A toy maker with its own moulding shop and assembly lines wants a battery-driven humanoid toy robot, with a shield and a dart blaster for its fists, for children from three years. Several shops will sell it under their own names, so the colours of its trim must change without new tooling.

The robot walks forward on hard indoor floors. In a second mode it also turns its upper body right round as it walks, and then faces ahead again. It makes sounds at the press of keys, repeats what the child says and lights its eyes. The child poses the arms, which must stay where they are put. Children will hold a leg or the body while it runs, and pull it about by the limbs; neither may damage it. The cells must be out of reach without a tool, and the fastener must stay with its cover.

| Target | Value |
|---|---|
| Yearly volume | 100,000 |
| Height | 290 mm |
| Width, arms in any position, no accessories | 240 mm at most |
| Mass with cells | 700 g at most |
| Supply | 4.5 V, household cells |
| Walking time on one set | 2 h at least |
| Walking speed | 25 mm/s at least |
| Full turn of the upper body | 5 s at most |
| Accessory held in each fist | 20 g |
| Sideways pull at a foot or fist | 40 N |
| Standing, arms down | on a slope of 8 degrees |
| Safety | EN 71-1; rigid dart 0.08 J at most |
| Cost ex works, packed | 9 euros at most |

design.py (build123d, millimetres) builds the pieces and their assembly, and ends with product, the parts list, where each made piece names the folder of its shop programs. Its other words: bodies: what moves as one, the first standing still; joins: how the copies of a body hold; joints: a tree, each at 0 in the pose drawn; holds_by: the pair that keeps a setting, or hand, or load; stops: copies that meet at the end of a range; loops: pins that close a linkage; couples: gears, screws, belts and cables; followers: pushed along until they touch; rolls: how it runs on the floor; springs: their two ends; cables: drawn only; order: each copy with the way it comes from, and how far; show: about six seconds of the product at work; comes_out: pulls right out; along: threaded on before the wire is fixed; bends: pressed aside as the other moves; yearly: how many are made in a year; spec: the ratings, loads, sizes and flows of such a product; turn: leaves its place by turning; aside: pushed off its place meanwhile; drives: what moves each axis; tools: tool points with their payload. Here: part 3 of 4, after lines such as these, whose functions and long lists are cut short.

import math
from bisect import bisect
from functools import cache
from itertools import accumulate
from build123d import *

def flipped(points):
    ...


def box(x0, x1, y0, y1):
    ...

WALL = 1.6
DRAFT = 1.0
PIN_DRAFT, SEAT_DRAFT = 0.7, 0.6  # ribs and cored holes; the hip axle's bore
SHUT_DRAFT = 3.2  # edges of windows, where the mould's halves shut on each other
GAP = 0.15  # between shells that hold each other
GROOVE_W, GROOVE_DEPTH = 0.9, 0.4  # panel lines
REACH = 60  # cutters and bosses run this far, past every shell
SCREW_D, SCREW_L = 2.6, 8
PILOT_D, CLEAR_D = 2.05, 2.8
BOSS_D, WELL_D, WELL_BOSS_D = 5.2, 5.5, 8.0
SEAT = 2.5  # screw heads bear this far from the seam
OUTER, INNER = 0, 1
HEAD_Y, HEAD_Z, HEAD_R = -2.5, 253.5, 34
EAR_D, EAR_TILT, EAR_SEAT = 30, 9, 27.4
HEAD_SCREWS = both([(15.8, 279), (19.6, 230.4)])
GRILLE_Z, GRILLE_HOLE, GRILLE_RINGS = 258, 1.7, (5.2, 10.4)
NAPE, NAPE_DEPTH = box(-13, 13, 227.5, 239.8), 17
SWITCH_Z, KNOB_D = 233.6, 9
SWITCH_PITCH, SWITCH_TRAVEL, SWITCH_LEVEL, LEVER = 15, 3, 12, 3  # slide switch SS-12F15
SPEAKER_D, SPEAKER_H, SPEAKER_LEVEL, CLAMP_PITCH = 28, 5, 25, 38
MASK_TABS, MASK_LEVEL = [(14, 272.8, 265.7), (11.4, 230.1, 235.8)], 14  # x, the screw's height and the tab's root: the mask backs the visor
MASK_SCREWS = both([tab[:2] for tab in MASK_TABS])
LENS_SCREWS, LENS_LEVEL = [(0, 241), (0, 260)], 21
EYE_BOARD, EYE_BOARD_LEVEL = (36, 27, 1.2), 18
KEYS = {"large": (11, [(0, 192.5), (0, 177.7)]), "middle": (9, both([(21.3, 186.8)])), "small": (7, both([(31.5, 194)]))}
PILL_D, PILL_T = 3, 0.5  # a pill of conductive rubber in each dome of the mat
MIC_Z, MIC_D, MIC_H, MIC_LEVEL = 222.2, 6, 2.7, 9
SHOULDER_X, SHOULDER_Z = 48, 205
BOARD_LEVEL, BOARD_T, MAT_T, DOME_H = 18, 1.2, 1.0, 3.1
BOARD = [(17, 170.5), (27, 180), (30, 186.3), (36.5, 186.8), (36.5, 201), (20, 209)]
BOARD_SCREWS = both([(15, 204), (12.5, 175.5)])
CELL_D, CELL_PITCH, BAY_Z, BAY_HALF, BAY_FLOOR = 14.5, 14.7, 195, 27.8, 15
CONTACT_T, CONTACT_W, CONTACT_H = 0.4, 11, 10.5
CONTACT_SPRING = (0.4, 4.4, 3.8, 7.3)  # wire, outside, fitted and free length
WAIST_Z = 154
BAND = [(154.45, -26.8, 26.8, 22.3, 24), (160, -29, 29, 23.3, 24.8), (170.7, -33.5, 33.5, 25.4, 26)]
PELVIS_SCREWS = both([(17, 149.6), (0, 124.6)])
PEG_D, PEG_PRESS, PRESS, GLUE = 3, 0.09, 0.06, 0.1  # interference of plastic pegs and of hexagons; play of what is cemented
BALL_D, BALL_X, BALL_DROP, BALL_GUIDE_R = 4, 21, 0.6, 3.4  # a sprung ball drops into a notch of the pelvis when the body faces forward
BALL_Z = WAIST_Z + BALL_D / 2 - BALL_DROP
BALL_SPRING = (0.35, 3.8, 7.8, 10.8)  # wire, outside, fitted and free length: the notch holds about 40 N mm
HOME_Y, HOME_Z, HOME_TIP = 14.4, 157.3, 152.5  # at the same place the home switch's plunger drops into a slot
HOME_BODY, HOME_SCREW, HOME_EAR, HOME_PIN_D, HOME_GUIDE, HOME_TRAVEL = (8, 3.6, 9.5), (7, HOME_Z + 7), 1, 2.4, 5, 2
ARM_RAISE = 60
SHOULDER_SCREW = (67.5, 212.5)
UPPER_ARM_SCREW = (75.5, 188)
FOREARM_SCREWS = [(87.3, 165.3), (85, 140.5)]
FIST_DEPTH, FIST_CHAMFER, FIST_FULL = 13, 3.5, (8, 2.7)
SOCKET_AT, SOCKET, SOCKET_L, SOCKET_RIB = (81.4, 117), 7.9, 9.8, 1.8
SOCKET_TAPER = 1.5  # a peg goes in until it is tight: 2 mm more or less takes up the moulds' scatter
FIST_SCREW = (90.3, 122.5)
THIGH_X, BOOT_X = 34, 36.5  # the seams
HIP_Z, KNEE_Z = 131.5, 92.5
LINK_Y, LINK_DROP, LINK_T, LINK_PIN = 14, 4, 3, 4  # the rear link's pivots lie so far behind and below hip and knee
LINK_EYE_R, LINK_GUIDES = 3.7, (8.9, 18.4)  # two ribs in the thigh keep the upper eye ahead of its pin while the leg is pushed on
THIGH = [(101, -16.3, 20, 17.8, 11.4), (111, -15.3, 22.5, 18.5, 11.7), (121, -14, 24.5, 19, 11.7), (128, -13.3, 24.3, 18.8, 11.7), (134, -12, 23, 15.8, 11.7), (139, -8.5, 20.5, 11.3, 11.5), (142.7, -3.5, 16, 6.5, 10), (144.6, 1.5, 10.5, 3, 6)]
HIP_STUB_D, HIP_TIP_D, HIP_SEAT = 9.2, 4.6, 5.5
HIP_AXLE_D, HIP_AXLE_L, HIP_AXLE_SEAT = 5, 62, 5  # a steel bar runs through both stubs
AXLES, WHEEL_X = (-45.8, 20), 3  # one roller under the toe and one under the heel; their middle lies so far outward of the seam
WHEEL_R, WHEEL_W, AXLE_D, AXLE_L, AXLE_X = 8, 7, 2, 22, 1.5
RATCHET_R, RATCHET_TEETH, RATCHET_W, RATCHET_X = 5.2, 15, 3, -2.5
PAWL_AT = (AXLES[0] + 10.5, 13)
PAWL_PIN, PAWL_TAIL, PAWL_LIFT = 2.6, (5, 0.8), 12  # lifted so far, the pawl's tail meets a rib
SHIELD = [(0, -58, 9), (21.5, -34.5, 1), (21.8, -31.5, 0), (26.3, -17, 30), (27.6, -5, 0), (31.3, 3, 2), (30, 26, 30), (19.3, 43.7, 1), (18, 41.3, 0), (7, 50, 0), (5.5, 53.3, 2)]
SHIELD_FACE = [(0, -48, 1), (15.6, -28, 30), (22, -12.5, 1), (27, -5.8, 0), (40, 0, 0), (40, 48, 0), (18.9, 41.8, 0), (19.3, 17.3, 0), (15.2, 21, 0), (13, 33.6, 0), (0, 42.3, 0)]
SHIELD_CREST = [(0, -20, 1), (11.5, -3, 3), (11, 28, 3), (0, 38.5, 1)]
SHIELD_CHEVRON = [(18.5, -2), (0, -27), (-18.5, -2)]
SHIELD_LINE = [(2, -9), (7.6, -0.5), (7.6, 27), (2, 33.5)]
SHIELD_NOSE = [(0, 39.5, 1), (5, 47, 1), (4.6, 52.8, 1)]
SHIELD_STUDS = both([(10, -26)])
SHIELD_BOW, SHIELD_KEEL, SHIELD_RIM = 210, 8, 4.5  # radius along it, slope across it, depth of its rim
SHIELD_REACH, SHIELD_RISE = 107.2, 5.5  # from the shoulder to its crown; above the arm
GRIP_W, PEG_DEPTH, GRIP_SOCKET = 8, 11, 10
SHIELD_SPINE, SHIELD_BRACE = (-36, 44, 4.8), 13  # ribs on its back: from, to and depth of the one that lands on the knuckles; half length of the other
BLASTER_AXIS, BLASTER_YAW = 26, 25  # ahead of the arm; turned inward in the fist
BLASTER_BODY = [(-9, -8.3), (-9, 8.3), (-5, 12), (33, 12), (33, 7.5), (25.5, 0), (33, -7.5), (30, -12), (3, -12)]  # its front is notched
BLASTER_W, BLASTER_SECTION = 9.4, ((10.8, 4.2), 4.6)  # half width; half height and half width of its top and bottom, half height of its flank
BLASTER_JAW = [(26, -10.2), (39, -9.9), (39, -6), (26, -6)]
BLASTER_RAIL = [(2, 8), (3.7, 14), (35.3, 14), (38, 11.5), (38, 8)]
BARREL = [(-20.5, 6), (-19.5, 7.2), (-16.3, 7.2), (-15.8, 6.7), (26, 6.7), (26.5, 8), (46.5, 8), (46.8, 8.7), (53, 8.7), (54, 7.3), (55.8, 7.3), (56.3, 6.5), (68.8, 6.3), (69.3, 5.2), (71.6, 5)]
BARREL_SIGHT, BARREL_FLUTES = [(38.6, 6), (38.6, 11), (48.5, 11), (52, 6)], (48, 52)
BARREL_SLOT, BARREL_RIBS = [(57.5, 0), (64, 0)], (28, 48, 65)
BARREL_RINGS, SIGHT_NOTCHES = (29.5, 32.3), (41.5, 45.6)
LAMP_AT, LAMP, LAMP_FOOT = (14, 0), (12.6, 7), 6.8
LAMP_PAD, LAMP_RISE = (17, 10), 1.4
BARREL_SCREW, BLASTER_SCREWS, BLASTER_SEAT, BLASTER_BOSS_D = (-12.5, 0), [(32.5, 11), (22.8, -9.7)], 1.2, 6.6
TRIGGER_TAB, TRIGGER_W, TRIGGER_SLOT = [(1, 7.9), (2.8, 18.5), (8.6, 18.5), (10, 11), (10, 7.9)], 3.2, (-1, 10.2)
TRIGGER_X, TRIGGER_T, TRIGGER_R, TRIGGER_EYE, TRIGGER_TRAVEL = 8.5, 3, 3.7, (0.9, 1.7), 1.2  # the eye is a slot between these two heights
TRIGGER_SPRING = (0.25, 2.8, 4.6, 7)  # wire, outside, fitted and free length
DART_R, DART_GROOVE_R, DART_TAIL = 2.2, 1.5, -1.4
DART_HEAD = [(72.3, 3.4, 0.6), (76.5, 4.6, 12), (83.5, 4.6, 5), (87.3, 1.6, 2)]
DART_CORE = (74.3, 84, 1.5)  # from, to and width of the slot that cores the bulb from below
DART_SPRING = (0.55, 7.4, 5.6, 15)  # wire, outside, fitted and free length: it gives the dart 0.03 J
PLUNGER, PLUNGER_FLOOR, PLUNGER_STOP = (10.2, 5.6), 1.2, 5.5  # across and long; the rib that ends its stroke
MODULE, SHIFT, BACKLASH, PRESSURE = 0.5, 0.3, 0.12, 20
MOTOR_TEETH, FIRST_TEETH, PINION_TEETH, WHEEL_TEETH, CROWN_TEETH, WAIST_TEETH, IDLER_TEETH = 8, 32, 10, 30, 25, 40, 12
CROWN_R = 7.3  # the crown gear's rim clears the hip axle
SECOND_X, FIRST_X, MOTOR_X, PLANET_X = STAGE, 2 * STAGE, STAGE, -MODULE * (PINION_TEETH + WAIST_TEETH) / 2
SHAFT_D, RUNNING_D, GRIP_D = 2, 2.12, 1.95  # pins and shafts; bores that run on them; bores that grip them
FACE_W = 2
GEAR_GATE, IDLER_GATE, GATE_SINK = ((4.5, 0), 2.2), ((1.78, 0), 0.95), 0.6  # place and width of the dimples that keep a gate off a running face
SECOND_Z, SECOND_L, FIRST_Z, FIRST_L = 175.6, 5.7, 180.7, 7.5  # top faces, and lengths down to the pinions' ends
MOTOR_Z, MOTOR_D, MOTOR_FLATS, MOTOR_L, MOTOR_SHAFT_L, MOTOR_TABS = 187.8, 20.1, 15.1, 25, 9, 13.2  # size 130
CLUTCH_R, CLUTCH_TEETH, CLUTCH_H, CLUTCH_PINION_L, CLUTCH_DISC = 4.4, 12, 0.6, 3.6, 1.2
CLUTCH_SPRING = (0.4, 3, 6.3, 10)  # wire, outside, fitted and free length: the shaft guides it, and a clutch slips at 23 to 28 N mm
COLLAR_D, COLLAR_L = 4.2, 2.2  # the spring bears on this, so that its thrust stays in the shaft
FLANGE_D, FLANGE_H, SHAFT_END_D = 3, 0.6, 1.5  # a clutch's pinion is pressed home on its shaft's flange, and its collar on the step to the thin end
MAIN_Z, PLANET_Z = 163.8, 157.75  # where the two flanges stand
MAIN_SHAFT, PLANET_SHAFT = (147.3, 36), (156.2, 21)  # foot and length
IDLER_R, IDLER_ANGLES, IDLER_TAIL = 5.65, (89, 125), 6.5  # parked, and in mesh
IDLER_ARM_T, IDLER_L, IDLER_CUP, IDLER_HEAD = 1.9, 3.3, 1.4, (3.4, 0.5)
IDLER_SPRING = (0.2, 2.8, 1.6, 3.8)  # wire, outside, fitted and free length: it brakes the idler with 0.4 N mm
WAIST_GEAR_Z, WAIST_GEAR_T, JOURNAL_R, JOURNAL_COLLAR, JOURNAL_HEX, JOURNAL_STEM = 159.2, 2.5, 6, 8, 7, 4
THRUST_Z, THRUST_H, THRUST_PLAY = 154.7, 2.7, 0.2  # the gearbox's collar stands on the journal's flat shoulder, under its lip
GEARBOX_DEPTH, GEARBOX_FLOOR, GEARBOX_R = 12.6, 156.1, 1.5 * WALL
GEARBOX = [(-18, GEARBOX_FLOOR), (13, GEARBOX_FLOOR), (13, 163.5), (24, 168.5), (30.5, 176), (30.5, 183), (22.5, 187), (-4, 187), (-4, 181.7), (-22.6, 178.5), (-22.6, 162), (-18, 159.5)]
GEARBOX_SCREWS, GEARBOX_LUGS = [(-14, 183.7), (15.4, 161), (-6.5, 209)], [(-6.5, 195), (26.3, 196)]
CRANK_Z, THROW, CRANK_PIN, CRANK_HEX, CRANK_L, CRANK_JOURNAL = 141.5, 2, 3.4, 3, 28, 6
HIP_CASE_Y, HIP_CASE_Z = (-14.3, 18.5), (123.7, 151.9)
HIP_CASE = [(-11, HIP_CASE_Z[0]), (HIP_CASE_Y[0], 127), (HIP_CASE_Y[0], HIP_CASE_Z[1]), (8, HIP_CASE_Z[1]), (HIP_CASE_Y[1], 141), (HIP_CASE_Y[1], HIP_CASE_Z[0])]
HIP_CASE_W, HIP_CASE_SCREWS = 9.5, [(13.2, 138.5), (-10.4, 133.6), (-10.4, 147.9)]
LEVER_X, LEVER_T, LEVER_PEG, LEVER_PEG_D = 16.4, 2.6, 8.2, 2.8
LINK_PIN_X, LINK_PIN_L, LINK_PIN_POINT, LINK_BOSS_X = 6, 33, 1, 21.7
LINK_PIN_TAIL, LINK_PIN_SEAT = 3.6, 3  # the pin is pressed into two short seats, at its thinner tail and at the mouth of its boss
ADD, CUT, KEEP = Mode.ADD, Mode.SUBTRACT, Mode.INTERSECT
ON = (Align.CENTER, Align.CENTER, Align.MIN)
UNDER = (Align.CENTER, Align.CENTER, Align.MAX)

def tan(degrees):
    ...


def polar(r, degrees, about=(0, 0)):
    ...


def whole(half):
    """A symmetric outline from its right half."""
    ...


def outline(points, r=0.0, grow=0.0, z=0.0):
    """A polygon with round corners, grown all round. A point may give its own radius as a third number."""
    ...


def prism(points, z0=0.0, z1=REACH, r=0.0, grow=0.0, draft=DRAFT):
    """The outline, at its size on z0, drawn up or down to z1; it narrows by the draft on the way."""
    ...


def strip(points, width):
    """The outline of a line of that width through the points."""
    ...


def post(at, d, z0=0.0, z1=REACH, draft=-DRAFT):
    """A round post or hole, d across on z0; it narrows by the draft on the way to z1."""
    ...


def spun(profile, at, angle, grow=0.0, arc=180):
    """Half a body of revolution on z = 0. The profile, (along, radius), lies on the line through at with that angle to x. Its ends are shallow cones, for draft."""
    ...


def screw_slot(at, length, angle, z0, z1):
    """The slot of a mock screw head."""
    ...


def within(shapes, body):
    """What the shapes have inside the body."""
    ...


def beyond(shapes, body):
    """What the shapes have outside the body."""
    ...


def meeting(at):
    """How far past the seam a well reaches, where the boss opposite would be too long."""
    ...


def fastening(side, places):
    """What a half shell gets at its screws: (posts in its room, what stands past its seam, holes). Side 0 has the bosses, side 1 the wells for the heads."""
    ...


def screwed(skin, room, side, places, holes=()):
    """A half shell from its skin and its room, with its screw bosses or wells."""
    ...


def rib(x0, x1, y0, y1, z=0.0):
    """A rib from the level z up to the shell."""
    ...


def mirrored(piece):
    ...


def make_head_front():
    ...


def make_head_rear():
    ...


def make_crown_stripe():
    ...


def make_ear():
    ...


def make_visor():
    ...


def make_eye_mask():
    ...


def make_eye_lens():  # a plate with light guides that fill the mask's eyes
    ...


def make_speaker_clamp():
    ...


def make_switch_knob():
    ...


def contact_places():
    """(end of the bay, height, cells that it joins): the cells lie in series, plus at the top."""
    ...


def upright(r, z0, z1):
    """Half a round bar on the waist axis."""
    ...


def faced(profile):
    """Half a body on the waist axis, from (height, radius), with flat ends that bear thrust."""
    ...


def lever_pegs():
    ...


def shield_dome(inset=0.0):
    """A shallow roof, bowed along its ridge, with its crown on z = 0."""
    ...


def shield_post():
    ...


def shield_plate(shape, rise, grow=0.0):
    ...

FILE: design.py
@cache
def make_shield():
    with BuildPart() as face:
        add(shield_plate(whole(SHIELD_FACE), 0.8))
        add(prism(whole(SHIELD), -21, 5, grow=-0.2, draft=PIN_DRAFT), mode=KEEP)
    with BuildPart() as room:
        add([shield_plate(whole(SHIELD), -WALL, -WALL), shield_dome(SHIELD_RIM)])
        add(post(shield_post(), GRIP_W + 3.2, -GRIP_SOCKET, 0), mode=CUT)
        add([rib(-0.6, 0.6, *SHIELD_SPINE[:2], -SHIELD_SPINE[2]), rib(-SHIELD_BRACE, SHIELD_BRACE, shield_post()[1] - 0.6, shield_post()[1] + 0.6, -SHIELD_RIM - 2)], mode=CUT)
        add(post(shield_post(), GRIP_W, -WALL - 1.1, -GRIP_SOCKET - 1, -PIN_DRAFT))
    with BuildPart() as shield:
        add([shield_plate(whole(SHIELD), 0), face.part])
        add([shield_plate(whole(SHIELD_CREST), 1.5), shield_plate(whole(SHIELD_NOSE), 2)])
        add(within([post(at, 6, -10, 5, 0) for at in SHIELD_STUDS], shield_dome(-1.5)))
        add(beyond([prism(strip(line, 1.4), -9, 5, draft=0) for line in (SHIELD_LINE, flipped(SHIELD_LINE))], shield_dome(-1.0)), mode=CUT)
        add(beyond([screw_slot(at, 4.4, math.copysign(50, -at[0]), -9, 5) for at in SHIELD_STUDS], shield_dome(-1.0)), mode=CUT)
        add(beyond([prism(strip(SHIELD_CHEVRON, 1.6), -9, 5, draft=0)], shield_dome(-0.4)), mode=CUT)
        add(room.part, mode=CUT)
    return shield.part


def peg(length):
    """A round peg for the fist's socket, with the socket's taper and a lead-in. It lies along y from its tip, and is cored from both sides."""
    r = [(SOCKET + PEG_PRESS) / 2 + (FIST_DEPTH - PEG_DEPTH + y) * tan(SOCKET_TAPER) for y in (1, length - 0.5)]
    with BuildPart() as bar:
        add(spun([(0.5, r[0] - 0.5), (1, r[0]), (length - 0.5, r[1])], (0, 0), 90, arc=360))
        pockets = [(2.5, PEG_DEPTH - 3.5), (PEG_DEPTH - 1.5, length - 2)]  # two whole rings bear in the socket
        add([prism(box(-1.6, 1.6, *span), way * 0.9, way * 6, 0.5, draft=-DRAFT) for span in pockets for way in (1, -1)], mode=CUT)
    return bar.part


@cache
def make_shield_grip():
    """An elbow: x runs from the fist's socket to the shield, y from the fist's front into the socket."""
    reach, offset = SHIELD_REACH - (SHOULDER_Z - SOCKET_AT[1]) - WALL - 1.3, shield_post()[1] + SHIELD_RISE - FIST_DEPTH
    with BuildPart() as grip:
        add(Pos(0, PEG_DEPTH, 0) * Rot(0, 0, 180) * peg(PEG_DEPTH + offset + GRIP_W / 2 + 1))
        add(Plane.YZ * post((-offset, 0), GRIP_W - GLUE, reach, 2, -PIN_DRAFT))
        chamfer(grip.edges().group_by(Axis.X)[-1], 0.4)
        add([prism(box(5, reach - 1.5, -offset - 1, -offset + 1), way * 0.8, way * 6, 0.5, draft=-DRAFT) for way in (1, -1)], mode=CUT)
    return grip.part


def barrel_body(inset=0.0):
    return spun(BARREL, (0, 0), 0, grow=-inset)

def blaster_skin(inset=0.0):
    """The body, eight-sided across the barrel, and the rail on it."""
    (high, edge), flank = BLASTER_SECTION
    section = whole([(high + 5 * tan(2 * DRAFT), -5), (high - edge * tan(2 * DRAFT), edge), (flank, BLASTER_W)])
    with BuildPart() as body:
        add(prism(BLASTER_BODY, 0, 12, grow=-inset, draft=SHUT_DRAFT))
        add(Plane.YZ * prism(section, -20, 50, grow=-inset, draft=0), mode=KEEP)
    return [body.part, prism(BLASTER_RAIL, 0, 4.6 - inset, grow=-inset)]


def lamp_pad():
    """It rises from the flank with a bevel all round."""
    (x, y), (length, width) = LAMP_AT, LAMP_PAD
    shape = box(x - length / 2, x + length / 2, y - width / 2, y + width / 2)
    return prism(shape, BLASTER_W + LAMP_RISE, BLASTER_W - 3, 3.5, draft=-25)


def lamp(grow=0.0, z1=REACH, at=LAMP_AT, draft=0.0):
    (x, y), (length, width) = at, LAMP
    return prism(box(x - length / 2, x + length / 2, y - width / 2, y + width / 2), 0, z1, 3.1, grow, draft)


def peg_notch(grow=0.0):
    return spun([(y, SOCKET / 2 + 0.9 + grow) for y in (-20, -7)], (0, 0), 90)


def trigger_slot(x0, x1, y0, y1, grow=0.0):
    return prism(box(x0, x1, y0, y1), 0, TRIGGER_W / 2 + 0.15 + grow, grow=grow, draft=0)


def trigger_spring_foot():
    return TRIGGER_EYE[0] - TRIGGER_R - TRIGGER_SPRING[2]


def trigger_well(grow=0.0):
    """The trigger's spring stands in this. Its boss also sets the barrel in the shell."""
    r = TRIGGER_SPRING[1] / 2 + 0.15 + grow
    return spun([(trigger_spring_foot() - grow, r), (-3, r)], (TRIGGER_X, 0), 90)


def blaster_half(side):
    """The inner half has the grip, and takes the screws' heads."""
    grip = Pos(0, -BLASTER_AXIS + FIST_DEPTH - PEG_DEPTH, 0) * peg(BLASTER_AXIS - FIST_DEPTH + 2)
    boss = TRIGGER_SPRING[1] / 2 + 1.5
    with BuildPart() as room:
        add(blaster_skin(1.4)[0])
        add([post(at, BLASTER_BOSS_D) for at in BLASTER_SCREWS], mode=CUT)
        add([rib(TRIGGER_X + x - 0.5, TRIGGER_X + x + 0.5, -11, -7, z) for x, z in ((-boss - 0.5, 0), (0, boss), (boss + 0.5, 0))], mode=CUT)
    with BuildPart() as shell:
        add([*blaster_skin(), lamp_pad(), prism(BLASTER_JAW, 0, 4.4)])
        add([post(at, BLASTER_BOSS_D, 0, 5.6, DRAFT) for at in BLASTER_SCREWS])
        if side == INNER:
            add(grip)
            add([post(at, d, z) for at in BLASTER_SCREWS for d, z in ((2.4, 0), (4.6, BLASTER_SEAT))], mode=CUT)
        else:
            add([peg_notch(), *(post(at, 1.7, 0, 4.6, PIN_DRAFT) for at in BLASTER_SCREWS)], mode=CUT)
        add([room.part, barrel_body(-GAP), lamp(1, BLASTER_W - 0.3), lamp(0.1), trigger_slot(*TRIGGER_SLOT, 8, 15)], mode=CUT)
    return shell.part


@cache
def make_blaster_shell_inner():
    return blaster_half(INNER)


@cache
def make_blaster_shell_outer():
    return mirrored(blaster_half(OUTER))


def dart_spring_foot():
    return DART_TAIL - PLUNGER_FLOOR - DART_SPRING[2]


def barrel_openings(grow=0.0):
    """For the dart, the trigger's stem and the trigger's spring."""
    half = TRIGGER_T / 2 + 0.15
    return [spun([(x, DART_R + 0.15 + grow) for x in (0, BARREL[-1][0] + 3)], (0, 0), 0), trigger_slot(TRIGGER_X - half, TRIGGER_X + half, 3, 8, grow), trigger_well(grow)]


def barrel_half(side):
    half = TRIGGER_T / 2 + 0.15
    ribs = [(dart_spring_foot() - 2.1, dart_spring_foot() - 0.04), (PLUNGER_STOP, TRIGGER_X - half), *((x, x + 1.2) for x in (TRIGGER_X + half, *BARREL_RIBS))]
    with BuildPart() as room:
        add(barrel_body(1.4))
        add([rib(*span, -9, 9) for span in ribs], mode=CUT)
    with BuildPart() as skin:
        add([barrel_body(), prism(BARREL_SIGHT, 0, 1.6), spun([(y, TRIGGER_SPRING[1] / 2 + 1.35) for y in (trigger_spring_foot() - 1.1, -5)], (TRIGGER_X, 0), 90)])
        add(beyond([prism(box(*BARREL_FLUTES, y - 0.6, y + 0.6), 3, 20, draft=0) for y in (-5, -1.7, 1.7, 5)], spun([(40, 8.2), (60, 8.2)], (0, 0), 0)), mode=CUT)
        add(beyond([prism(box(x - GROOVE_W / 2, x + GROOVE_W / 2, -9, 9), -1, 12, draft=-PIN_DRAFT) for x in BARREL_RINGS], spun([(20, 7.6), (40, 7.6)], (0, 0), 0)), mode=CUT)
        add([prism(box(x - 0.5, x + 0.5, 9.8, 12), -1, 3, draft=-DRAFT) for x in SIGHT_NOTCHES], mode=CUT)
        add(prism(strip(BARREL_SLOT, 1.6), 5.9, 10, 0.7, draft=0), mode=CUT)
    return screwed(skin.part, room.part, side, [BARREL_SCREW], barrel_openings())


@cache
def make_barrel_inner():
    return barrel_half(INNER)


@cache
def make_barrel_outer():
    return mirrored(barrel_half(OUTER))


@cache
def make_blaster_lamp():
    """Its skirt stands on the barrel, and the shell shuts it in."""
    top = BLASTER_W + LAMP_RISE + 1 - LAMP_FOOT
    with BuildPart() as lens:
        add(lamp(0, top, (0, 0)))
        fillet(lens.edges().group_by(Axis.Z)[-1], 0.9)
        add(lamp(0.85, top - 2.8, (0, 0), PIN_DRAFT))
        add(lamp(-1.2, top - 1.6, (0, 0), PIN_DRAFT), mode=CUT)
    return lens.part


@cache
def make_dart():
    """Its pointed tail cams the catch down as it is pushed in."""
    catch, neck, nose = TRIGGER_X - TRIGGER_T / 2, DART_HEAD[0][0], DART_HEAD[-1][0]
    groove = [(catch, DART_R), (catch, DART_GROOVE_R), (catch + TRIGGER_T + 0.9, DART_GROOVE_R), (catch + TRIGGER_T + 1.6, DART_R)]
    start, end, width = DART_CORE
    with BuildPart() as dart:
        with BuildSketch():
            add(Face(outline([(DART_TAIL, 0), (DART_TAIL, DART_R / 2), (DART_TAIL + 3, DART_R), *groove, (neck, DART_R), *DART_HEAD, (nose + 0.3, 0)])))
        revolve(axis=Axis.X)
        flutes = [box(catch + 7, neck - 5, *sorted((way * 0.7, way * 5))) for way in (1, -1)]
        add([prism(flute, way * 0.7, way * 6, draft=-DRAFT) for flute in flutes for way in (1, -1)], mode=CUT)
        add(prism(box(start, end, -width / 2, width / 2), -2, 6, 0.6, draft=-PIN_DRAFT), mode=CUT)
    return dart.part


@cache
def make_dart_plunger():
    with BuildPart() as plunger:
        add(post((0, 0), PLUNGER[0], 0, PLUNGER[1], 0.5))
        add(post((0, 0), DART_SPRING[1] + 0.3, PLUNGER_FLOOR, PLUNGER[1]), mode=CUT)
    return plunger.part


@cache
def make_trigger():
    """A frame round the dart, with the tab on top. It leaves its mould along the barrel, which is its z."""
    (low, high), (_, foot), (_, top) = TRIGGER_EYE, *TRIGGER_TAB[:2]
    with BuildPart() as trigger:
        with BuildSketch(Plane.ZY):
            Polygon(*[(x - TRIGGER_X, y) for x, y in TRIGGER_TAB], align=None)
        extrude(amount=TRIGGER_W / 2, both=True)
        drafted = prism(box(-TRIGGER_W / 2, TRIGGER_W / 2, foot, top), 0, 10, draft=PIN_DRAFT)
        add(drafted + drafted.mirror(Plane.XY), mode=KEEP)
        with BuildSketch():
            Polygon(*box(-TRIGGER_W / 2, TRIGGER_W / 2, low - TRIGGER_R, foot + 1), align=None)  # the stem
            with Locations((0, (low + high) / 2)):
                SlotCenterToCenter(high - low, 2 * TRIGGER_R, rotation=90)
                SlotCenterToCenter(high - low, 2 * DART_R + 0.5, rotation=90, mode=CUT)
        extrude(amount=TRIGGER_T / 2, both=True)
        with Locations((0, low - TRIGGER_R)):
            Box(1.5, 2.6, 1.5)  # it centres the spring
    return trigger.part


# ---------------------------------------------------------------- drive


def teeth(count, shift):
    """An involute gear's outline, with a tooth on +x."""
    pitch = MODULE * count / 2
    base, root, tip = pitch * math.cos(math.radians(PRESSURE)), pitch + MODULE * (shift - 1.25), pitch + MODULE * (shift + (0.85 if count < 17 else 1))
    involute = lambda r: math.tan(a := math.acos(min(base / r, 1))) - a
    half = lambda r: math.degrees((MODULE * (math.pi / 2 + 2 * shift * tan(PRESSURE)) - BACKLASH / 2) / (2 * pitch) + involute(pitch) - involute(r))
    low, edges = max(base, root), []
    for k in range(count):
        flanks = [[polar(r, 360 * k / count + way * half(r)) for r in (root, low, (low + tip) / 2, tip)] for way in (-1, 1)]
        for flank in flanks:
            edges += [Edge.make_three_point_arc(*flank[1:]), *([Edge.make_line(*flank[:2])] if low > root else [])]
        edges += [Edge.make_line(flanks[0][3], flanks[1][3]), Edge.make_line(flanks[1][0], polar(root, 360 * (k + 1) / count - half(root)))]
    return Face(Wire(edges))


def pinion(count, length, bore):
    with BuildPart() as gear:
        extrude(teeth(count, SHIFT if count < IDLER_TEETH else 0), length, dir=(0, 0, 1))
        Cylinder(bore / 2, length, align=ON, mode=CUT)
    return gear.part


def gate_dimple(at, d):
    return post(at, d, 0, GATE_SINK, 10)


def compound_gear(count, length):
    with BuildPart() as gear:
        extrude(teeth(count, -SHIFT), FACE_W, dir=(0, 0, 1))
        extrude(teeth(PINION_TEETH, SHIFT), length, dir=(0, 0, 1))
        Cylinder(RUNNING_D / 2, length, align=ON, mode=CUT)
        add(gate_dimple(*GEAR_GATE), mode=CUT)
    return gear.part


@cache
def make_motor_pinion():
    return pinion(MOTOR_TEETH, 4, GRIP_D)


@cache
def make_crown_pinion():
    return pinion(PINION_TEETH, 2.8, GRIP_D)


@cache
def make_idler_gear():
    with BuildPart() as gear:
        add(pinion(IDLER_TEETH, IDLER_L, RUNNING_D))
        with Locations((0, 0, IDLER_L)):
            Cylinder(IDLER_SPRING[1] / 2 + 0.25, IDLER_CUP, align=UNDER, mode=CUT)
        add(gate_dimple(*IDLER_GATE), mode=CUT)
    return gear.part


@cache
def make_first_gear():
    return compound_gear(FIRST_TEETH, FIRST_L)


@cache
def make_second_gear():
    return compound_gear(WHEEL_TEETH, SECOND_L)


def clutch_teeth(z):
    """Ramps on a face, which ride over their mates when a leg or the body is held."""
    step = 360 / CLUTCH_TEETH
    ends = [Wire.make_polygon([(*polar(r, -step * 0.47), z - 0.01), (*polar(r, step * 0.47), z - 0.01), (*polar(r, step * 0.05), z + CLUTCH_H - 0.05), (*polar(r, -step * 0.05), z + CLUTCH_H - 0.05)]) for r in (CLUTCH_R - 1.6, CLUTCH_R - 0.1)]
    return [Rot(0, 0, k * step) * Solid.make_loft(ends, ruled=True) for k in range(CLUTCH_TEETH)]


@cache
def make_clutch_pinion():
    with BuildPart() as gear:
        extrude(teeth(PINION_TEETH, SHIFT), CLUTCH_PINION_L, dir=(0, 0, -1))
        Cylinder(CLUTCH_R, CLUTCH_DISC, align=ON)
        add(clutch_teeth(CLUTCH_DISC))
        Cylinder(GRIP_D / 2, REACH, mode=CUT)
    return gear.part


@cache
def make_clutch_gear():
    with BuildPart() as gear:
        extrude(teeth(WHEEL_TEETH, -SHIFT), FACE_W + 0.2, dir=(0, 0, 1))
        Cylinder(CLUTCH_R, FACE_W + 0.8, align=ON)
        add(clutch_teeth(FACE_W + 0.8))
        Cylinder(RUNNING_D / 2, REACH, mode=CUT)
    return gear.part


def clutch_top(foot):
    """The clutch gear's upper face, over a flange that stands at that height."""
    return foot + FLANGE_H + CLUTCH_PINION_L + CLUTCH_DISC + CLUTCH_H + FACE_W + 0.8 - 0.04


def coil(wire, outside, length):
    with BuildPart() as spring:
        Cylinder(outside / 2, length, align=ON)
        Cylinder(outside / 2 - wire, length, align=ON, mode=CUT)
    return spring.part


@cache
def make_clutch_spring():
    return coil(*CLUTCH_SPRING[:3])


@cache
def make_contact_spring():
    return coil(*CONTACT_SPRING[:3])


@cache
def make_ball_spring():
    return coil(*BALL_SPRING[:3])


@cache
def make_idler_spring():
    return coil(*IDLER_SPRING[:3])


@cache
def make_trigger_spring():
    return coil(*TRIGGER_SPRING[:3])


@cache
def make_dart_spring():
    return coil(*DART_SPRING[:3])


@cache
def make_clutch_collar():
    with BuildPart() as collar:
        Cylinder(COLLAR_D / 2, COLLAR_L, align=ON)
        Cylinder((SHAFT_END_D + GRIP_D - SHAFT_D) / 2, COLLAR_L, align=ON, mode=CUT)
    return collar.part


def ball_spring_foot():
    """Its lowest coil sits round the top of the ball."""
    return BALL_Z + math.sqrt((BALL_D / 2) ** 2 - (BALL_SPRING[1] / 2 - BALL_SPRING[0]) ** 2)


@cache
def make_waist_gear():
    """It stands still: the hip case closes round its hexagon stem. The main shaft runs in its bore."""
    with BuildPart() as gear:
        extrude(teeth(WAIST_TEETH, -SHIFT), WAIST_GEAR_T, dir=(0, 0, 1))
        with BuildSketch():
            RegularPolygon(JOURNAL_HEX / 2 - 0.04, 6, major_radius=False, rotation=90)
        extrude(amount=WAIST_GEAR_T + JOURNAL_STEM)
        Cylinder(RUNNING_D / 2, REACH, mode=CUT)
    return gear.part


@cache
def make_idler_arm():
    """A spring brakes the idler on it, so the main shaft's pinion carries it round: one way until the idler meshes with the waist's clutch, the other way clear of it."""
    with BuildPart() as arm:
        with BuildSketch():
            Circle(2.6)
            with Locations((IDLER_R / 2, 0)):
                SlotCenterToCenter(IDLER_R, 4.2)
            Rectangle(IDLER_TAIL, 1.6, align=(Align.MAX, Align.CENTER))
            with Locations((-IDLER_TAIL, 0)):
                Circle(1.3)
            Circle(RUNNING_D / 2, mode=CUT)
            with Locations((IDLER_R, 0)):
                Circle(GRIP_D / 2, mode=CUT)
        extrude(amount=IDLER_ARM_T)
    return arm.part


def crown_level():
    """From the waist axis to the back of the crown gear's rim."""
    return MODULE * (PINION_TEETH / 2 + SHIFT + 1.25) + 1.5


@cache
def make_crown_gear():
    pitch, depth = MODULE * CROWN_TEETH / 2, 1.05
    ends = [Wire.make_polygon([(r, -foot, 1.49), (r, foot, 1.49), (r, tip, 1.5 + depth), (r, -tip, 1.5 + depth)]) for r, foot, tip in ((pitch - 0.1, 0.58, 0.23), (pitch + 1, 0.8, 0.14))]
    with BuildPart() as gear:
        Cylinder(CROWN_R, 1.5, align=ON)
        with PolarLocations(0, CROWN_TEETH):
            add(Solid.make_loft(ends, ruled=True))
        Cylinder(3, HIP_CASE_W - WALL - crown_level() - 0.1, align=UNDER)
        with BuildSketch():
            RegularPolygon((CRANK_HEX - PRESS) / 2, 6, major_radius=False)
        extrude(amount=8, both=True, mode=CUT)
    return gear.part


@cache
def make_crankshaft():
    with BuildPart() as shaft:
        with BuildSketch():
            RegularPolygon(CRANK_HEX / 2, 6, major_radius=False)
        extrude(amount=CRANK_L / 2, both=True)
    return shaft.part


@cache
def make_eccentric():
    hub = HIP_CASE_W - WALL
    with BuildPart() as crank:
        add([post((0, 0), CRANK_JOURNAL - 0.1, hub, LEVER_X - 3.4, 0), post((0, 0), 2 * THROW + CRANK_PIN + 0.4, LEVER_X - 3.4, LEVER_X - 0.4, 0)])
        add(post((THROW, 0), CRANK_PIN, LEVER_X - 0.4, LEVER_X + LEVER_T, 0))
        chamfer(crank.edges().group_by(Axis.Z)[-1] + crank.edges().group_by(Axis.Z)[0], 0.3)
        with BuildSketch(Plane.XY.offset(hub)):
            RegularPolygon((CRANK_HEX - PRESS) / 2, 6, major_radius=False)
        extrude(amount=CRANK_L / 2 - hub, mode=CUT)
    return crank.part


@cache
def make_hip_lever():
    reach, flank = CRANK_Z - HIP_Z, THIGH_X - THIGH[3][4] - LEVER_X - 0.05
    with BuildPart() as lever:
        add(prism(whole([(3.6, -6.6, 4), (LEVER_PEG + 2.3, -2, 2), (LEVER_PEG + 2.3, 2, 2), (6.4, 6, 2), (4.8, reach + THROW + 1.2, 2)]), 0, LEVER_T, draft=0))
        add([post((0, 0), HIP_STUB_D + 3, 0, flank, DRAFT), prism(box(-LEVER_PEG, LEVER_PEG, -0.9, 0.9), 0, flank)])
        add([post((x, 0), LEVER_PEG_D + 0.9, 0, flank, DRAFT) + post((x, 0), LEVER_PEG_D, flank, flank + 4.5, 0) for x, _ in lever_pegs()])
        chamfer(lever.edges().group_by(Axis.Z)[-1], 0.6)
        with BuildSketch(), Locations((0, reach + 1)):
            SlotCenterToCenter(2 * THROW + 2.4, CRANK_PIN + 0.12, rotation=90)
        extrude(amount=LEVER_T, mode=CUT)
        add(post((0, 0), HIP_STUB_D + 0.85, draft=0), mode=CUT)
    return lever.part


@cache
def make_leg_link():
    length, bore = HIP_Z - KNEE_Z, LINK_PIN / 2 + 0.08
    with BuildPart() as link:
        with BuildSketch():
            with Locations((0, -length / 2)):
                Rectangle(3.6, length)
            with Locations((0, 0), (0, -length)):
                Circle(LINK_EYE_R)
                Circle(bore, mode=CUT)
        extrude(amount=LINK_T)
        chamfer(link.edges().filter_by(GeomType.CIRCLE).group_by(SortBy.RADIUS)[0], 0.6)
    return link.part


def journal():
    """The hip case's neck, about which the upper body turns."""
    lip, top = THRUST_Z + THRUST_H + THRUST_PLAY, WAIST_GEAR_Z - 0.05
    return faced([(HIP_CASE_Z[1] - 1, JOURNAL_COLLAR), (THRUST_Z, JOURNAL_COLLAR), (THRUST_Z, JOURNAL_R), (lip, JOURNAL_R), (lip, JOURNAL_R + 1.5), (top - 0.2, JOURNAL_R + 1.5), (top, JOURNAL_HEX / 2 + 1)])


def journal_room(grow=0.0):
    """Its hollow, and the socket for the waist gear's stem."""
    floor = WAIST_GEAR_Z - JOURNAL_STEM
    with BuildPart() as room:
        with BuildSketch(Plane.XZ.offset(1 - floor)):
            RegularPolygon(JOURNAL_HEX / 2 + grow, 6, major_radius=False)
            split(bisect_by=Plane.XZ, keep=Keep.BOTTOM)
        extrude(amount=-JOURNAL_STEM - 2)
        add(upright(JOURNAL_R - WALL + grow, HIP_CASE_Z[1] + 0.3 - grow, floor - 0.3 + grow))
    return room.part


def hip_case_notches(grow=0.0):
    """For the main shaft, and for the pelvis's lowest screw."""
    at = PELVIS_SCREWS[1][1]
    return [upright(RUNNING_D / 2 + grow, 149, 154), prism(box(HIP_CASE_Y[0] - 1.5, HIP_CASE_Y[1] + 1.5, 120, at + WELL_BOSS_D / 2 + 0.4), 0, WELL_BOSS_D / 2 + 0.4 + grow, grow=grow)]


def axle_bore(grow=0.0):
    """The axle is seated at its ends; the rest of its bore has draft, and closes on it only when a leg is wrenched."""
    inside, end, d = HIP_CASE_W - WALL, HIP_AXLE_L / 2 + 0.2, HIP_AXLE_D + 0.05 + 2 * grow
    bore = post((0, HIP_Z), d, end - HIP_AXLE_SEAT, end + grow, 0) + post((0, HIP_Z), d, end - HIP_AXLE_SEAT, inside - 1, -SEAT_DRAFT)
    return [bore, post((0, HIP_Z), HIP_AXLE_D + 1.6, inside - 0.1, inside + 0.6, 45)]


def hip_case_half(side):
    hip, link, crank, tip = (0, HIP_Z), (LINK_Y, HIP_Z - LINK_DROP), (0, CRANK_Z), THIGH_X + HIP_SEAT
    with BuildPart() as stub:
        for d, start, end, draft in ((HIP_STUB_D, THIGH_X - 1, 10, -DRAFT), (HIP_TIP_D, THIGH_X - 2, tip, 0)):
            add(post(hip, d, start, end, draft))
            chamfer(stub.edges().group_by(Axis.Z)[-1], 0.5)
    gusset = prism(box(LINK_Y - 0.8, LINK_Y + 0.8, link[1], link[1] + 7.5), 8, LINK_BOSS_X - 0.5, draft=PIN_DRAFT).split(Plane((*link, LINK_BOSS_X + 6), z_dir=(0, -2, -1)))
    with BuildPart() as skin:
        add([prism(HIP_CASE, 0, HIP_CASE_W, 2), journal(), stub.part, gusset])
        add([post(crank, CRANK_JOURNAL + 2.6, 8, LEVER_X - 3.6, 0), post(link, LINK_PIN + 3, 8, LINK_BOSS_X, PIN_DRAFT), post(hip, HIP_STUB_D + 2, 8, LEVER_X - 0.1, DRAFT)])
        add([prism(strip([hip, link], WALL), 8, LEVER_X - 0.4, draft=PIN_DRAFT), prism(strip([hip, crank], 2 * WALL), 8, LEVER_X - 3.6, draft=0)])  # webs
    room = prism(HIP_CASE, 0, HIP_CASE_W - WALL, 2, -WALL) - post(link, LINK_PIN + 3, LINK_PIN_X - 1.2)
    holes = [*hip_case_notches(), *axle_bore(), post(crank, CRANK_JOURNAL + 0.05, 7, draft=0), post(hip, PILOT_D - 0.1, HIP_AXLE_L / 2, tip + 1, -PIN_DRAFT)]
    step, tail = LINK_BOSS_X - LINK_PIN_SEAT, LINK_PIN_X + LINK_PIN_SEAT
    holes += [post(link, LINK_PIN - 0.05, step, draft=0), post(link, LINK_PIN - 0.05, step, tail, PIN_DRAFT), post(link, LINK_PIN_TAIL - 0.05, LINK_PIN_X, tail, 0)]
    holes += [post(link, LINK_PIN - 0.2, LINK_BOSS_X - 0.4, LINK_BOSS_X + 0.1, -45)]
    return screwed(skin.part, [room, journal_room()], side, HIP_CASE_SCREWS, holes)


@cache
def make_hip_case_left():
    return hip_case_half(0)


@cache
def make_hip_case_right():
    return mirrored(hip_case_half(1))


def gearbox_skin(inset=0.0):
    tower = box(MOTOR_X - MOTOR_D / 2 - 0.2 - WALL, MOTOR_X + MOTOR_D / 2 + 0.2 + WALL, 180, MOTOR_Z + MOTOR_L + 0.2 + WALL)
    case, tower = prism(GEARBOX, 0, GEARBOX_DEPTH - inset, grow=-inset), prism(tower, 0, MOTOR_FLATS / 2 + 0.05 + WALL - inset, grow=-inset)
    return [case.fillet(GEARBOX_R - inset, case.edges().group_by(Axis.Z)[-1]), tower.fillet(GEARBOX_R - inset, tower.edges().group_by(Axis.Z)[-1].sort_by(Axis.X)[::3])]


def gearbox_notches(grow=0.0):
    """For the journal, the planet shaft's foot and the motor's terminals."""
    top = MOTOR_Z + MOTOR_L
    return [upright(JOURNAL_R + 0.12 + grow, 153, 158.5), Pos(PLANET_X, 0) * upright(RUNNING_D / 2 + grow, 155.5, 158.5), prism(box(MOTOR_X - 8, MOTOR_X + 8, top - 1, top + 4), 0, 3.3 + grow, grow=grow)]


def gear_pins():
    """(x, foot, length) of the pins that the first and second gears run on."""
    return [(FIRST_X, FIRST_Z - FIRST_L - 2.4, 12), (SECOND_X, SECOND_Z - SECOND_L - 2.6, 10)]


def ball_bore(grow=0.0):
    """Ball and spring lie in this, between the gearbox's halves. Its mouth is too narrow for the ball."""
    r = BALL_D / 2 + 0.1 + grow
    return spun([(WAIST_Z, r - 0.4), (BALL_Z - 0.45, r), (ball_spring_foot() + BALL_SPRING[2] + grow, r)], (BALL_X, 0), 90)


def home_fence():
    """Two ribs on the gearbox's back that the home switch lies between."""
    half = HOME_BODY[0] / 2 + 0.05
    return [prism(box(*sorted((way * half, way * (half + 1.2))), HOME_Z, HOME_Z + 3.5), GEARBOX_DEPTH - 0.8, HOME_Y, draft=0) for way in (1, -1)]


def gearbox_half(side):
    """Built as seen from the front; the front half, side 1, takes the screws' heads."""
    seats = [(x, clutch_top(foot) + CLUTCH_SPRING[2] + COLLAR_L + 0.3) for x, foot in ((0, MAIN_Z), (PLANET_X, PLANET_Z))]
    with BuildPart() as room:
        add(gearbox_skin(WALL))
        add([rib(x - 5, x + 4, z, z + 1.3) for x, z in seats], mode=CUT)  # upper bearings of the two shafts
        for (x, foot, length), top, long in zip(gear_pins(), (FIRST_Z, SECOND_Z), (FIRST_L, SECOND_L)):
            add([rib(x - 2.3, x + 2.3, foot - (5 if x == FIRST_X else 1), top - long - 0.3), rib(x - 2.3, x + 2.3, top + 0.3, foot + length + 0.9)], mode=CUT)
        add(rib(-5, 25, MOTOR_Z - 1.5, MOTOR_Z - 0.1), mode=CUT)  # the motor's seat
        if side == 0:
            add(post(HOME_SCREW, 4.4, GEARBOX_DEPTH - 4.6), mode=CUT)
        else:
            for angle, way, level in zip(IDLER_ANGLES, (-1, 1), (5.5, 4.3)):  # stops for the idler arm
                x = -polar(IDLER_TAIL, angle)[0] + way * 1.32
                add(rib(*sorted((x, x + way * 1.4)), 162.1, 163.6, level), mode=CUT)
        add([Pos(x, 0) * upright((SHAFT_END_D + RUNNING_D - SHAFT_D) / 2, z - 1, z + 2) for x, z in seats])
        add([Pos(x, 0) * upright(SHAFT_D / 2 + 0.02, foot - 0.05, foot + length + 0.05) for x, foot, length in gear_pins()])
        add(Pos(MOTOR_X, 0) * upright(3.1, MOTOR_Z - 2.5, MOTOR_Z + 0.5))
        add(faced([(z, JOURNAL_R + 1.9) for z in (THRUST_Z + THRUST_H, WAIST_GEAR_Z)]))  # spot face under the journal's lip
    ears = [(at, (at[0] - 5 * (at[0] > 0) + 5 * (at[1] > 200), at[1] + 4 * (at[0] > 0) - 5 * (170 < at[1] < 200))) for at in GEARBOX_SCREWS]
    with BuildPart() as case:
        add([*gearbox_skin(), faced([(z, JOURNAL_COLLAR + 0.5) for z in (THRUST_Z, GEARBOX_FLOOR + 0.5)])])
        add(Pos(BALL_X, 0) * upright(BALL_GUIDE_R, BAND[0][0], GEARBOX[3][1] + 0.5))
        add([prism(strip(ear, 6), 0, WALL + 0.4) for ear in ears])
        add([post(at, BOSS_D + 1, 0, 6.5, 2 * DRAFT) if side == 0 else post(at, WELL_BOSS_D, 0, SEAT, 0) for at in GEARBOX_SCREWS])
        if side == 0:
            add([prism(box(x - 3.5 - 2 * (x > 0), x + 3.5 + 2 * (x < 0), z - 3.5, z + 3.5), 0, WALL, 1, draft=0) for x, z in GEARBOX_LUGS])
            add(fastening(side, GEARBOX_SCREWS)[1])
            add(home_fence())
            add(post(HOME_SCREW, 1.7, GEARBOX_DEPTH - 5, draft=-PIN_DRAFT), mode=CUT)
            add([*(post(at, CLEAR_D, draft=0) for at in GEARBOX_LUGS), *(post(at, PILOT_D - 0.1, draft=-PIN_DRAFT) for at in GEARBOX_SCREWS)], mode=CUT)
        add([room.part, *gearbox_notches(), ball_bore(), *fastening(side, GEARBOX_SCREWS)[2]], mode=CUT)
    return case.part


@cache
def make_gearbox_front():
    return gearbox_half(1)


@cache
def make_gearbox_rear():
    return mirrored(gearbox_half(0))


def shaft(d, length):
    """Made shafts and pins are knurled where they are pressed into plastic."""
    with BuildPart() as rod:
        Cylinder(d / 2, length, align=ON)
        chamfer(rod.edges().filter_by(GeomType.CIRCLE), 0.2)
    return rod.part


def clutch_shaft_profile(flange_z, foot, length):
    """(radius, height over its foot): a flange under the pinion, and a step under the collar."""
    r, end, flange, step = SHAFT_D / 2, SHAFT_END_D / 2, flange_z - foot, clutch_top(flange_z) + CLUTCH_SPRING[2] - foot
    collar = [(r, flange), (FLANGE_D / 2, flange), (FLANGE_D / 2, flange + FLANGE_H), (r, flange + FLANGE_H)]
    return [(0, 0), (r - 0.2, 0), (r, 0.2), *collar, (r, step), (end, step), (end, length - 0.2), (end - 0.2, length), (0, length)]


def idler_pin_profile():
    """Pressed in until its point is flush with the arm's underside, it leaves the spring its fitted length."""
    r, (head, thick), length = SHAFT_D / 2, IDLER_HEAD, IDLER_ARM_T + IDLER_L - IDLER_CUP + IDLER_SPRING[2]
    return [(0, 0), (r - 0.2, 0), (r, 0.2), (r, length), (head / 2, length), (head / 2, length + thick), (0, length + thick)]


def link_pin_profile():
    """Its long point finds the link's eye."""
    r, tail, step = LINK_PIN / 2, LINK_PIN_TAIL / 2, LINK_BOSS_X - 1.5 * LINK_PIN_SEAT - LINK_PIN_X
    return [(0, 0), (tail - 0.3, 0), (tail, 0.3), (tail, step - 0.5), (r, step), (r, LINK_PIN_L - 2 * LINK_PIN_POINT), (r - LINK_PIN_POINT, LINK_PIN_L), (0, LINK_PIN_L)]


def headed(profile):
    with BuildPart() as pin:
        with BuildSketch(Plane.XZ):
            Polygon(*profile, align=None)
        revolve(axis=Axis.Z)
    return pin.part


@cache
def make_main_shaft():
    return headed(clutch_shaft_profile(MAIN_Z, *MAIN_SHAFT))


@cache
def make_planet_shaft():
    return headed(clutch_shaft_profile(PLANET_Z, *PLANET_SHAFT))


@cache
def make_idler_pin():
    return headed(idler_pin_profile())


@cache
def make_link_pin():
    return headed(link_pin_profile())


@cache
def make_hip_axle():
    with BuildPart() as axle:
        Cylinder(HIP_AXLE_D / 2, HIP_AXLE_L)
    return axle.part


@cache
def make_wheel_axle():
    return shaft(AXLE_D, AXLE_L)


@cache
def make_sole_wheel():
    rim = WHEEL_R - 1.5
    with BuildPart() as wheel:
        Cylinder(rim + 0.8, 1, align=ON)
        add(post((0, 0), 2 * rim, 0, WHEEL_W, 0.5))
        add(post((0, 0), 2 * rim - 2.8, WHEEL_W, 1.4, DRAFT), mode=CUT)
        add(post((0, 0), 4.8, 0, WHEEL_W, PIN_DRAFT))
        Cylinder(GRIP_D / 2, WHEEL_W, align=ON, mode=CUT)
    return wheel.part


@cache
def make_tyre():
    with BuildPart() as tyre:
        Cylinder(WHEEL_R, WHEEL_W - 1, align=ON)
        chamfer(tyre.edges().group_by(Axis.Z)[-1], 0.4)
        Cylinder(WHEEL_R - 1.8, WHEEL_W - 1, align=ON, mode=CUT)
    return tyre.part


@cache
def make_ratchet():
    step = 360 / RATCHET_TEETH
    with BuildPart() as ratchet:
        with BuildSketch():
            Polygon(*[polar(r, 90 + k * step + a) for k in range(RATCHET_TEETH) for r, a in ((RATCHET_R - 1.1, 0), (RATCHET_R, 0), (RATCHET_R, 4))], align=None)
            Circle(GRIP_D / 2, mode=CUT)
        extrude(amount=RATCHET_W)
    return ratchet.part

@cache
def make_pawl():
    """It lies on the ratchet by its weight, and its tail keeps it from falling over; its pivot is the origin."""
    tip = [Vector(polar(r, a, (AXLES[0], WHEEL_R))) - Vector(PAWL_AT) for r, a in ((RATCHET_R - 0.95, 88), (RATCHET_R + 0.25, 68), (RATCHET_R + 2, 88))]
    with BuildPart() as pawl:
        with BuildSketch():
            Polygon(tip[0], tip[1], (0, -1.6), (0, 2), tip[2], align=None)
            Rectangle(PAWL_TAIL[0], 2 * PAWL_TAIL[1], align=(Align.MIN, Align.CENTER))
            Circle(PAWL_PIN / 2 + 1.3)
            Circle(PAWL_PIN / 2 + 0.12, mode=CUT)
        extrude(amount=RATCHET_W)
    return pawl.part


# ---------------------------------------------------------------- boards and bought parts


def board(shape, thickness, holes):
    with BuildPart() as laminate:
        add(prism(shape, 0, thickness, 2, draft=0))
        add([post(at, CLEAR_D, draft=0) for at in holes], mode=CUT)
    return laminate.part


def eye_board_shape():
    middle, (width, height, _) = sum(z for _, z in LENS_SCREWS) / 2, EYE_BOARD
    return box(-width / 2, width / 2, middle - height / 2, middle + height / 2)


@cache
def make_main_board():
    return board(whole(BOARD), BOARD_T, BOARD_SCREWS)


@cache
def make_eye_board():
    return board(eye_board_shape(), EYE_BOARD[2], LENS_SCREWS)


@cache
def make_screw(d, length, washer=0.0):
    """A pan-head tapping screw with a cross recess."""
    head, height = round(1.9 * d, 1), 0.83 * d
    with BuildPart() as screw:
        with BuildSketch(Plane.XZ):
            Polygon((0, -length), (0.1 * d, -length), (d / 2, 0.8 * d - length), (d / 2, 0), (head / 2, 0), (head / 2, 0.58 * height), (head / 3, height), (0, height), align=None)
        revolve(axis=Axis.Z)
        if washer:
            Cylinder(washer / 2, 0.6, align=ON)
        with Locations((0, 0, height)), PolarLocations(0, 2, angular_range=180):
            Box(d, 0.22 * d, height, mode=CUT)
    return screw.part


@cache
def make_dowel(d, length):
    return shaft(d, length)


@cache
def make_retaining_washer():
    return coil(1.1, 4.4, 0.4)


@cache
def make_key_pill():
    with BuildPart() as pill:
        Cylinder(PILL_D / 2, PILL_T, align=ON)
    return pill.part


@cache
def make_ball():
    with BuildPart() as steel_ball:
        Sphere(BALL_D / 2)
    return steel_ball.part


@cache
def make_cell():
    with BuildPart() as cell:
        Cylinder(14.3 / 2, 49.1, align=ON)
        chamfer(cell.edges().filter_by(GeomType.CIRCLE), 0.4)
        Cylinder(5.1 / 2, 50.3, align=ON)
    return cell.part


@cache
def make_motor():
    with BuildPart() as motor:
        for less, length in ((0, MOTOR_L - 5), (1, MOTOR_L)):  # the can and its end cap
            with BuildSketch():
                Circle((MOTOR_D - less) / 2)
                Rectangle(MOTOR_D, MOTOR_FLATS - less, mode=KEEP)
            extrude(amount=-length)
        Cylinder(6.1 / 2, 1.6, align=ON)
        Cylinder(SHAFT_D / 2 + 0.02, 5.2, mode=CUT)
        with Locations((0, 0, -MOTOR_L)):
            Cylinder(6.1 / 2, 1.5, align=UNDER)
            with GridLocations(MOTOR_TABS, 0, 2, 1):
                Box(0.4, 2, 3, align=UNDER)
    return motor.part


@cache
def make_motor_shaft():
    with BuildPart() as rod:
        with Locations((0, 0, -2.5)):
            Cylinder(SHAFT_D / 2, MOTOR_SHAFT_L + 2.5, align=ON)
        chamfer(rod.edges().group_by(Axis.Z)[-1], 0.2)
    return rod.part


@cache
def make_speaker():
    r = SPEAKER_D / 2
    with BuildPart() as speaker:
        with BuildSketch(Plane.XZ):
            Polygon((0, -SPEAKER_H), (6.75, -SPEAKER_H), (6.75, -3.1), (11.4, -3.1), (11.7, -1.1), (r, -1.1), (r, 0), (r - 2, 0), (r - 2, -0.4), (9.2, -0.4), (4.9, -1.7), (0, -0.6), align=None)
        revolve(axis=Axis.Z)
        with Locations((0, -8.9, -3.1)):
            Box(5.1, 3.6, 0.8, align=UNDER)  # solder terminals
    return speaker.part


@cache
def make_microphone():
    with BuildPart() as capsule:
        Cylinder(MIC_D / 2, MIC_H, align=ON)
        fillet(capsule.edges().group_by(Axis.Z)[-1], 0.25)
        with GridLocations(2.2, 0, 2, 1):
            Cylinder(0.65, 0.2, align=UNDER)
    return capsule.part


@cache
def make_switch_body():
    with BuildPart() as switch:
        Box(SWITCH_PITCH + 4.5, 5.6, 0.4, align=UNDER)
        Box(10.6, 5.6, 5.4, align=UNDER)
        with GridLocations(3, 0, 3, 1):
            Box(0.4, 1.6, 8.9, align=UNDER)
        with GridLocations(SWITCH_PITCH, 0, 2, 1):
            Cylinder(1.15, 1, mode=CUT)
        Box(LEVER + SWITCH_TRAVEL, LEVER + 0.1, 3, align=UNDER, mode=CUT)
        with Locations((0, 0, -0.4)):
            Box(LEVER + SWITCH_TRAVEL + 3, LEVER + 1.3, 2.6, align=UNDER, mode=CUT)
    return switch.part


@cache
def make_switch_lever():
    with BuildPart() as lever:
        with Locations((0, 0, -0.45)):
            Box(LEVER, LEVER, 8.45, align=ON)
            Box(LEVER + 3, LEVER + 1.2, 2.5, align=UNDER)
    return lever.part


@cache
def make_home_switch():
    (wide, thick, high), screw = HOME_BODY, (HOME_SCREW[0], HOME_SCREW[1] - HOME_Z)
    with BuildPart() as switch:
        Box(wide, thick, high, align=ON)
        with BuildSketch(Plane.XZ.offset(thick / 2)), Locations(screw):
            with Locations((-1.5, 0)):
                SlotCenterToCenter(3, 5)
            Circle(1.15, mode=CUT)
        extrude(amount=-HOME_EAR)
        with Locations((0, thick / 2, high - 2)), GridLocations(4, 0, 2, 1):
            Box(0.4, 4, 1.2)  # solder tags
        Cylinder(HOME_PIN_D / 2 + 0.05, HOME_GUIDE, align=ON, mode=CUT)
        with Locations((0, 0, HOME_GUIDE)):
            Cylinder(HOME_PIN_D / 2 + 0.35, 1 + HOME_TRAVEL, align=ON, mode=CUT)
    return switch.part


@cache
def make_home_plunger():
    with BuildPart() as plunger:
        with Locations((0, 0, HOME_GUIDE)):
            Cylinder(HOME_PIN_D / 2, HOME_GUIDE + HOME_Z - HOME_TIP, align=UNDER)
            fillet(plunger.edges().group_by(Axis.Z)[0], HOME_PIN_D / 2 - 0.01)
            Cylinder(HOME_PIN_D / 2 + 0.3, 1, align=ON)
    return plunger.part


# ---------------------------------------------------------------- assembly

FORE = Plane.XZ.location  # a half shell that faces the front
TURNED, OVER = Rot(0, 0, 180), Rot(180, 0, 0)
AFT = TURNED * FORE
LEFT = Plane.YZ.location
RIGHT = TURNED * LEFT
FACE_AT, NAPE_AT = Pos(0, HEAD_Y, 0) * FORE, Pos(0, HEAD_Y, 0) * AFT
ARM = Pos(0, 0, SHOULDER_Z) * Rot(-ARM_RAISE, 0, 0) * Pos(0, 0, -SHOULDER_Z)
SHIELD_AT = ARM * Plane((-SOCKET_AT[0], -SHIELD_RISE, SHOULDER_Z - SHIELD_REACH), x_dir=(1, 0, 0), z_dir=(0, 0, -1)).location
GRIP_AT = ARM * Plane((-SOCKET_AT[0], -FIST_DEPTH, SOCKET_AT[1]), x_dir=(0, 0, -1), z_dir=(1, 0, 0)).location
BLASTER_AT = ARM * Pos(SOCKET_AT[0], -BLASTER_AXIS, SOCKET_AT[1]) * Rot(0, BLASTER_YAW, 0) * Plane((0, 0, 0), x_dir=(0, 0, -1), z_dir=(-1, 0, 0)).location
BLASTER_OUTER = BLASTER_AT * Rot(0, 180, 0)
MOTOR_AT = Pos(MOTOR_X, 0, MOTOR_Z) * OVER
CRANK_AT = Pos(0, 0, CRANK_Z)
SIDES = ((1, LEFT), (-1, RIGHT))
WHEELS = [Pos(s * BOOT_X, y, WHEEL_R) * way * Pos(0, 0, WHEEL_X - WHEEL_W / 2) for s, way in SIDES for y in AXLES]
CELLS = [AFT * Pos(0, BAY_Z + k * CELL_PITCH, BAY_FLOOR + CELL_D / 2) * Rot(0, 90 if k == 0 else -90, 0) * Pos(0, 0, CONTACT_T - BAY_HALF) for k in (1, 0, -1)]
CONTACTS = [AFT * Plane((end * BAY_HALF, z, BAY_FLOOR + 1), x_dir=(0, -end, 0), z_dir=(-end, 0, 0)).location for end, z, _ in contact_places()]
ARM_SCREWS = [FIST_SCREW, UPPER_ARM_SCREW, *FOREARM_SCREWS, SHOULDER_SCREW]


def meshed(phase, count, mate, bearing):
    """The angle at which a gear's mate stands, lying that way from it."""
    return bearing + 180 + 180 / mate - (phase - bearing) * count / mate


IDLER_AT, IDLER_IN = ((*polar(IDLER_R, angle), MAIN_Z - 0.05) for angle in IDLER_ANGLES)
PLANET_ANGLE = meshed(0, WAIST_TEETH, PINION_TEETH, 180)
IDLER_ANGLE = meshed(PLANET_ANGLE - 180 / CLUTCH_TEETH, WHEEL_TEETH, IDLER_TEETH, math.degrees(math.atan2(IDLER_IN[1], IDLER_IN[0] - PLANET_X)))
MAIN_ANGLE = meshed(IDLER_ANGLE, IDLER_TEETH, PINION_TEETH, IDLER_ANGLES[1] + 180)
SECOND_ANGLE = meshed(MAIN_ANGLE - 180 / CLUTCH_TEETH, WHEEL_TEETH, PINION_TEETH, 0)
FIRST_ANGLE = meshed(SECOND_ANGLE, WHEEL_TEETH, PINION_TEETH, 0)
MOTOR_ANGLE = meshed(FIRST_ANGLE, FIRST_TEETH, MOTOR_TEETH, 180)
CLUTCHES = [(0, MAIN_Z, MAIN_ANGLE), (PLANET_X, PLANET_Z, PLANET_ANGLE)]


def in_wells(frame, places):
    return [frame * Pos(*at[:2], SEAT - meeting(at)) for at in places]


def from_inside(frame, places, level):
    return [frame * Pos(*at, level) * OVER for at in places]


def in_leg(x, places):
    """Both legs are screwed from the inner side."""
    return [*in_wells(Pos(x, 0, 0) * RIGHT, flipped(places)), *in_wells(Pos(-x, 0, 0) * LEFT, places)]


def keys(size):
    return [FORE * Pos(*at) * Rot(0, 0, 180 * (at[0] < 0)) for at in KEYS[size][1]]


if __name__ == "__main__":
    screw, short_screw = make_screw(SCREW_D, SCREW_L), make_screw(SCREW_D, 7)
    assembly = Compound(children=[
        FACE_AT * make_head_front(),  # Head front
        NAPE_AT * make_head_rear(),  # Head rear
        Pos(0, HEAD_Y, HEAD_Z) * make_crown_stripe(),  # Crown stripe
        *[Pos(0, HEAD_Y, HEAD_Z) * Rot(0, s * (90 - EAR_TILT), 0) * Pos(0, 0, EAR_SEAT) * make_ear() for s in (1, -1)],  # Ear
        FACE_AT * make_visor(),  # Visor
        FACE_AT * make_eye_mask(),  # Eye mask
        FACE_AT * make_eye_lens(),  # Eye lens
        FACE_AT * Pos(0, 0, EYE_BOARD_LEVEL) * make_eye_board(),  # Eye board
        NAPE_AT * Pos(0, GRILLE_Z, SPEAKER_LEVEL) * make_speaker(),  # Speaker
        NAPE_AT * Pos(0, GRILLE_Z, SPEAKER_LEVEL - SPEAKER_H - WALL) * make_speaker_clamp(),  # Speaker clamp
        NAPE_AT * Pos(0, SWITCH_Z, SWITCH_LEVEL) * make_switch_body(),  # Power switch
        NAPE_AT * Pos(SWITCH_TRAVEL / 2, SWITCH_Z, SWITCH_LEVEL) * make_switch_lever(),  # Power switch lever
        NAPE_AT * Pos(SWITCH_TRAVEL / 2, SWITCH_Z, NAPE_DEPTH + 0.3) * make_switch_knob(),  # Switch knob
        *[at * screw for at in in_wells(NAPE_AT, HEAD_SCREWS)],  # Head screw
        *[at * short_screw for at in from_inside(FACE_AT, MASK_SCREWS, MASK_LEVEL)],  # Mask screw
        *[at * make_screw(SCREW_D, 10) for at in from_inside(FACE_AT, LENS_SCREWS, EYE_BOARD_LEVEL)],  # Eye board screw
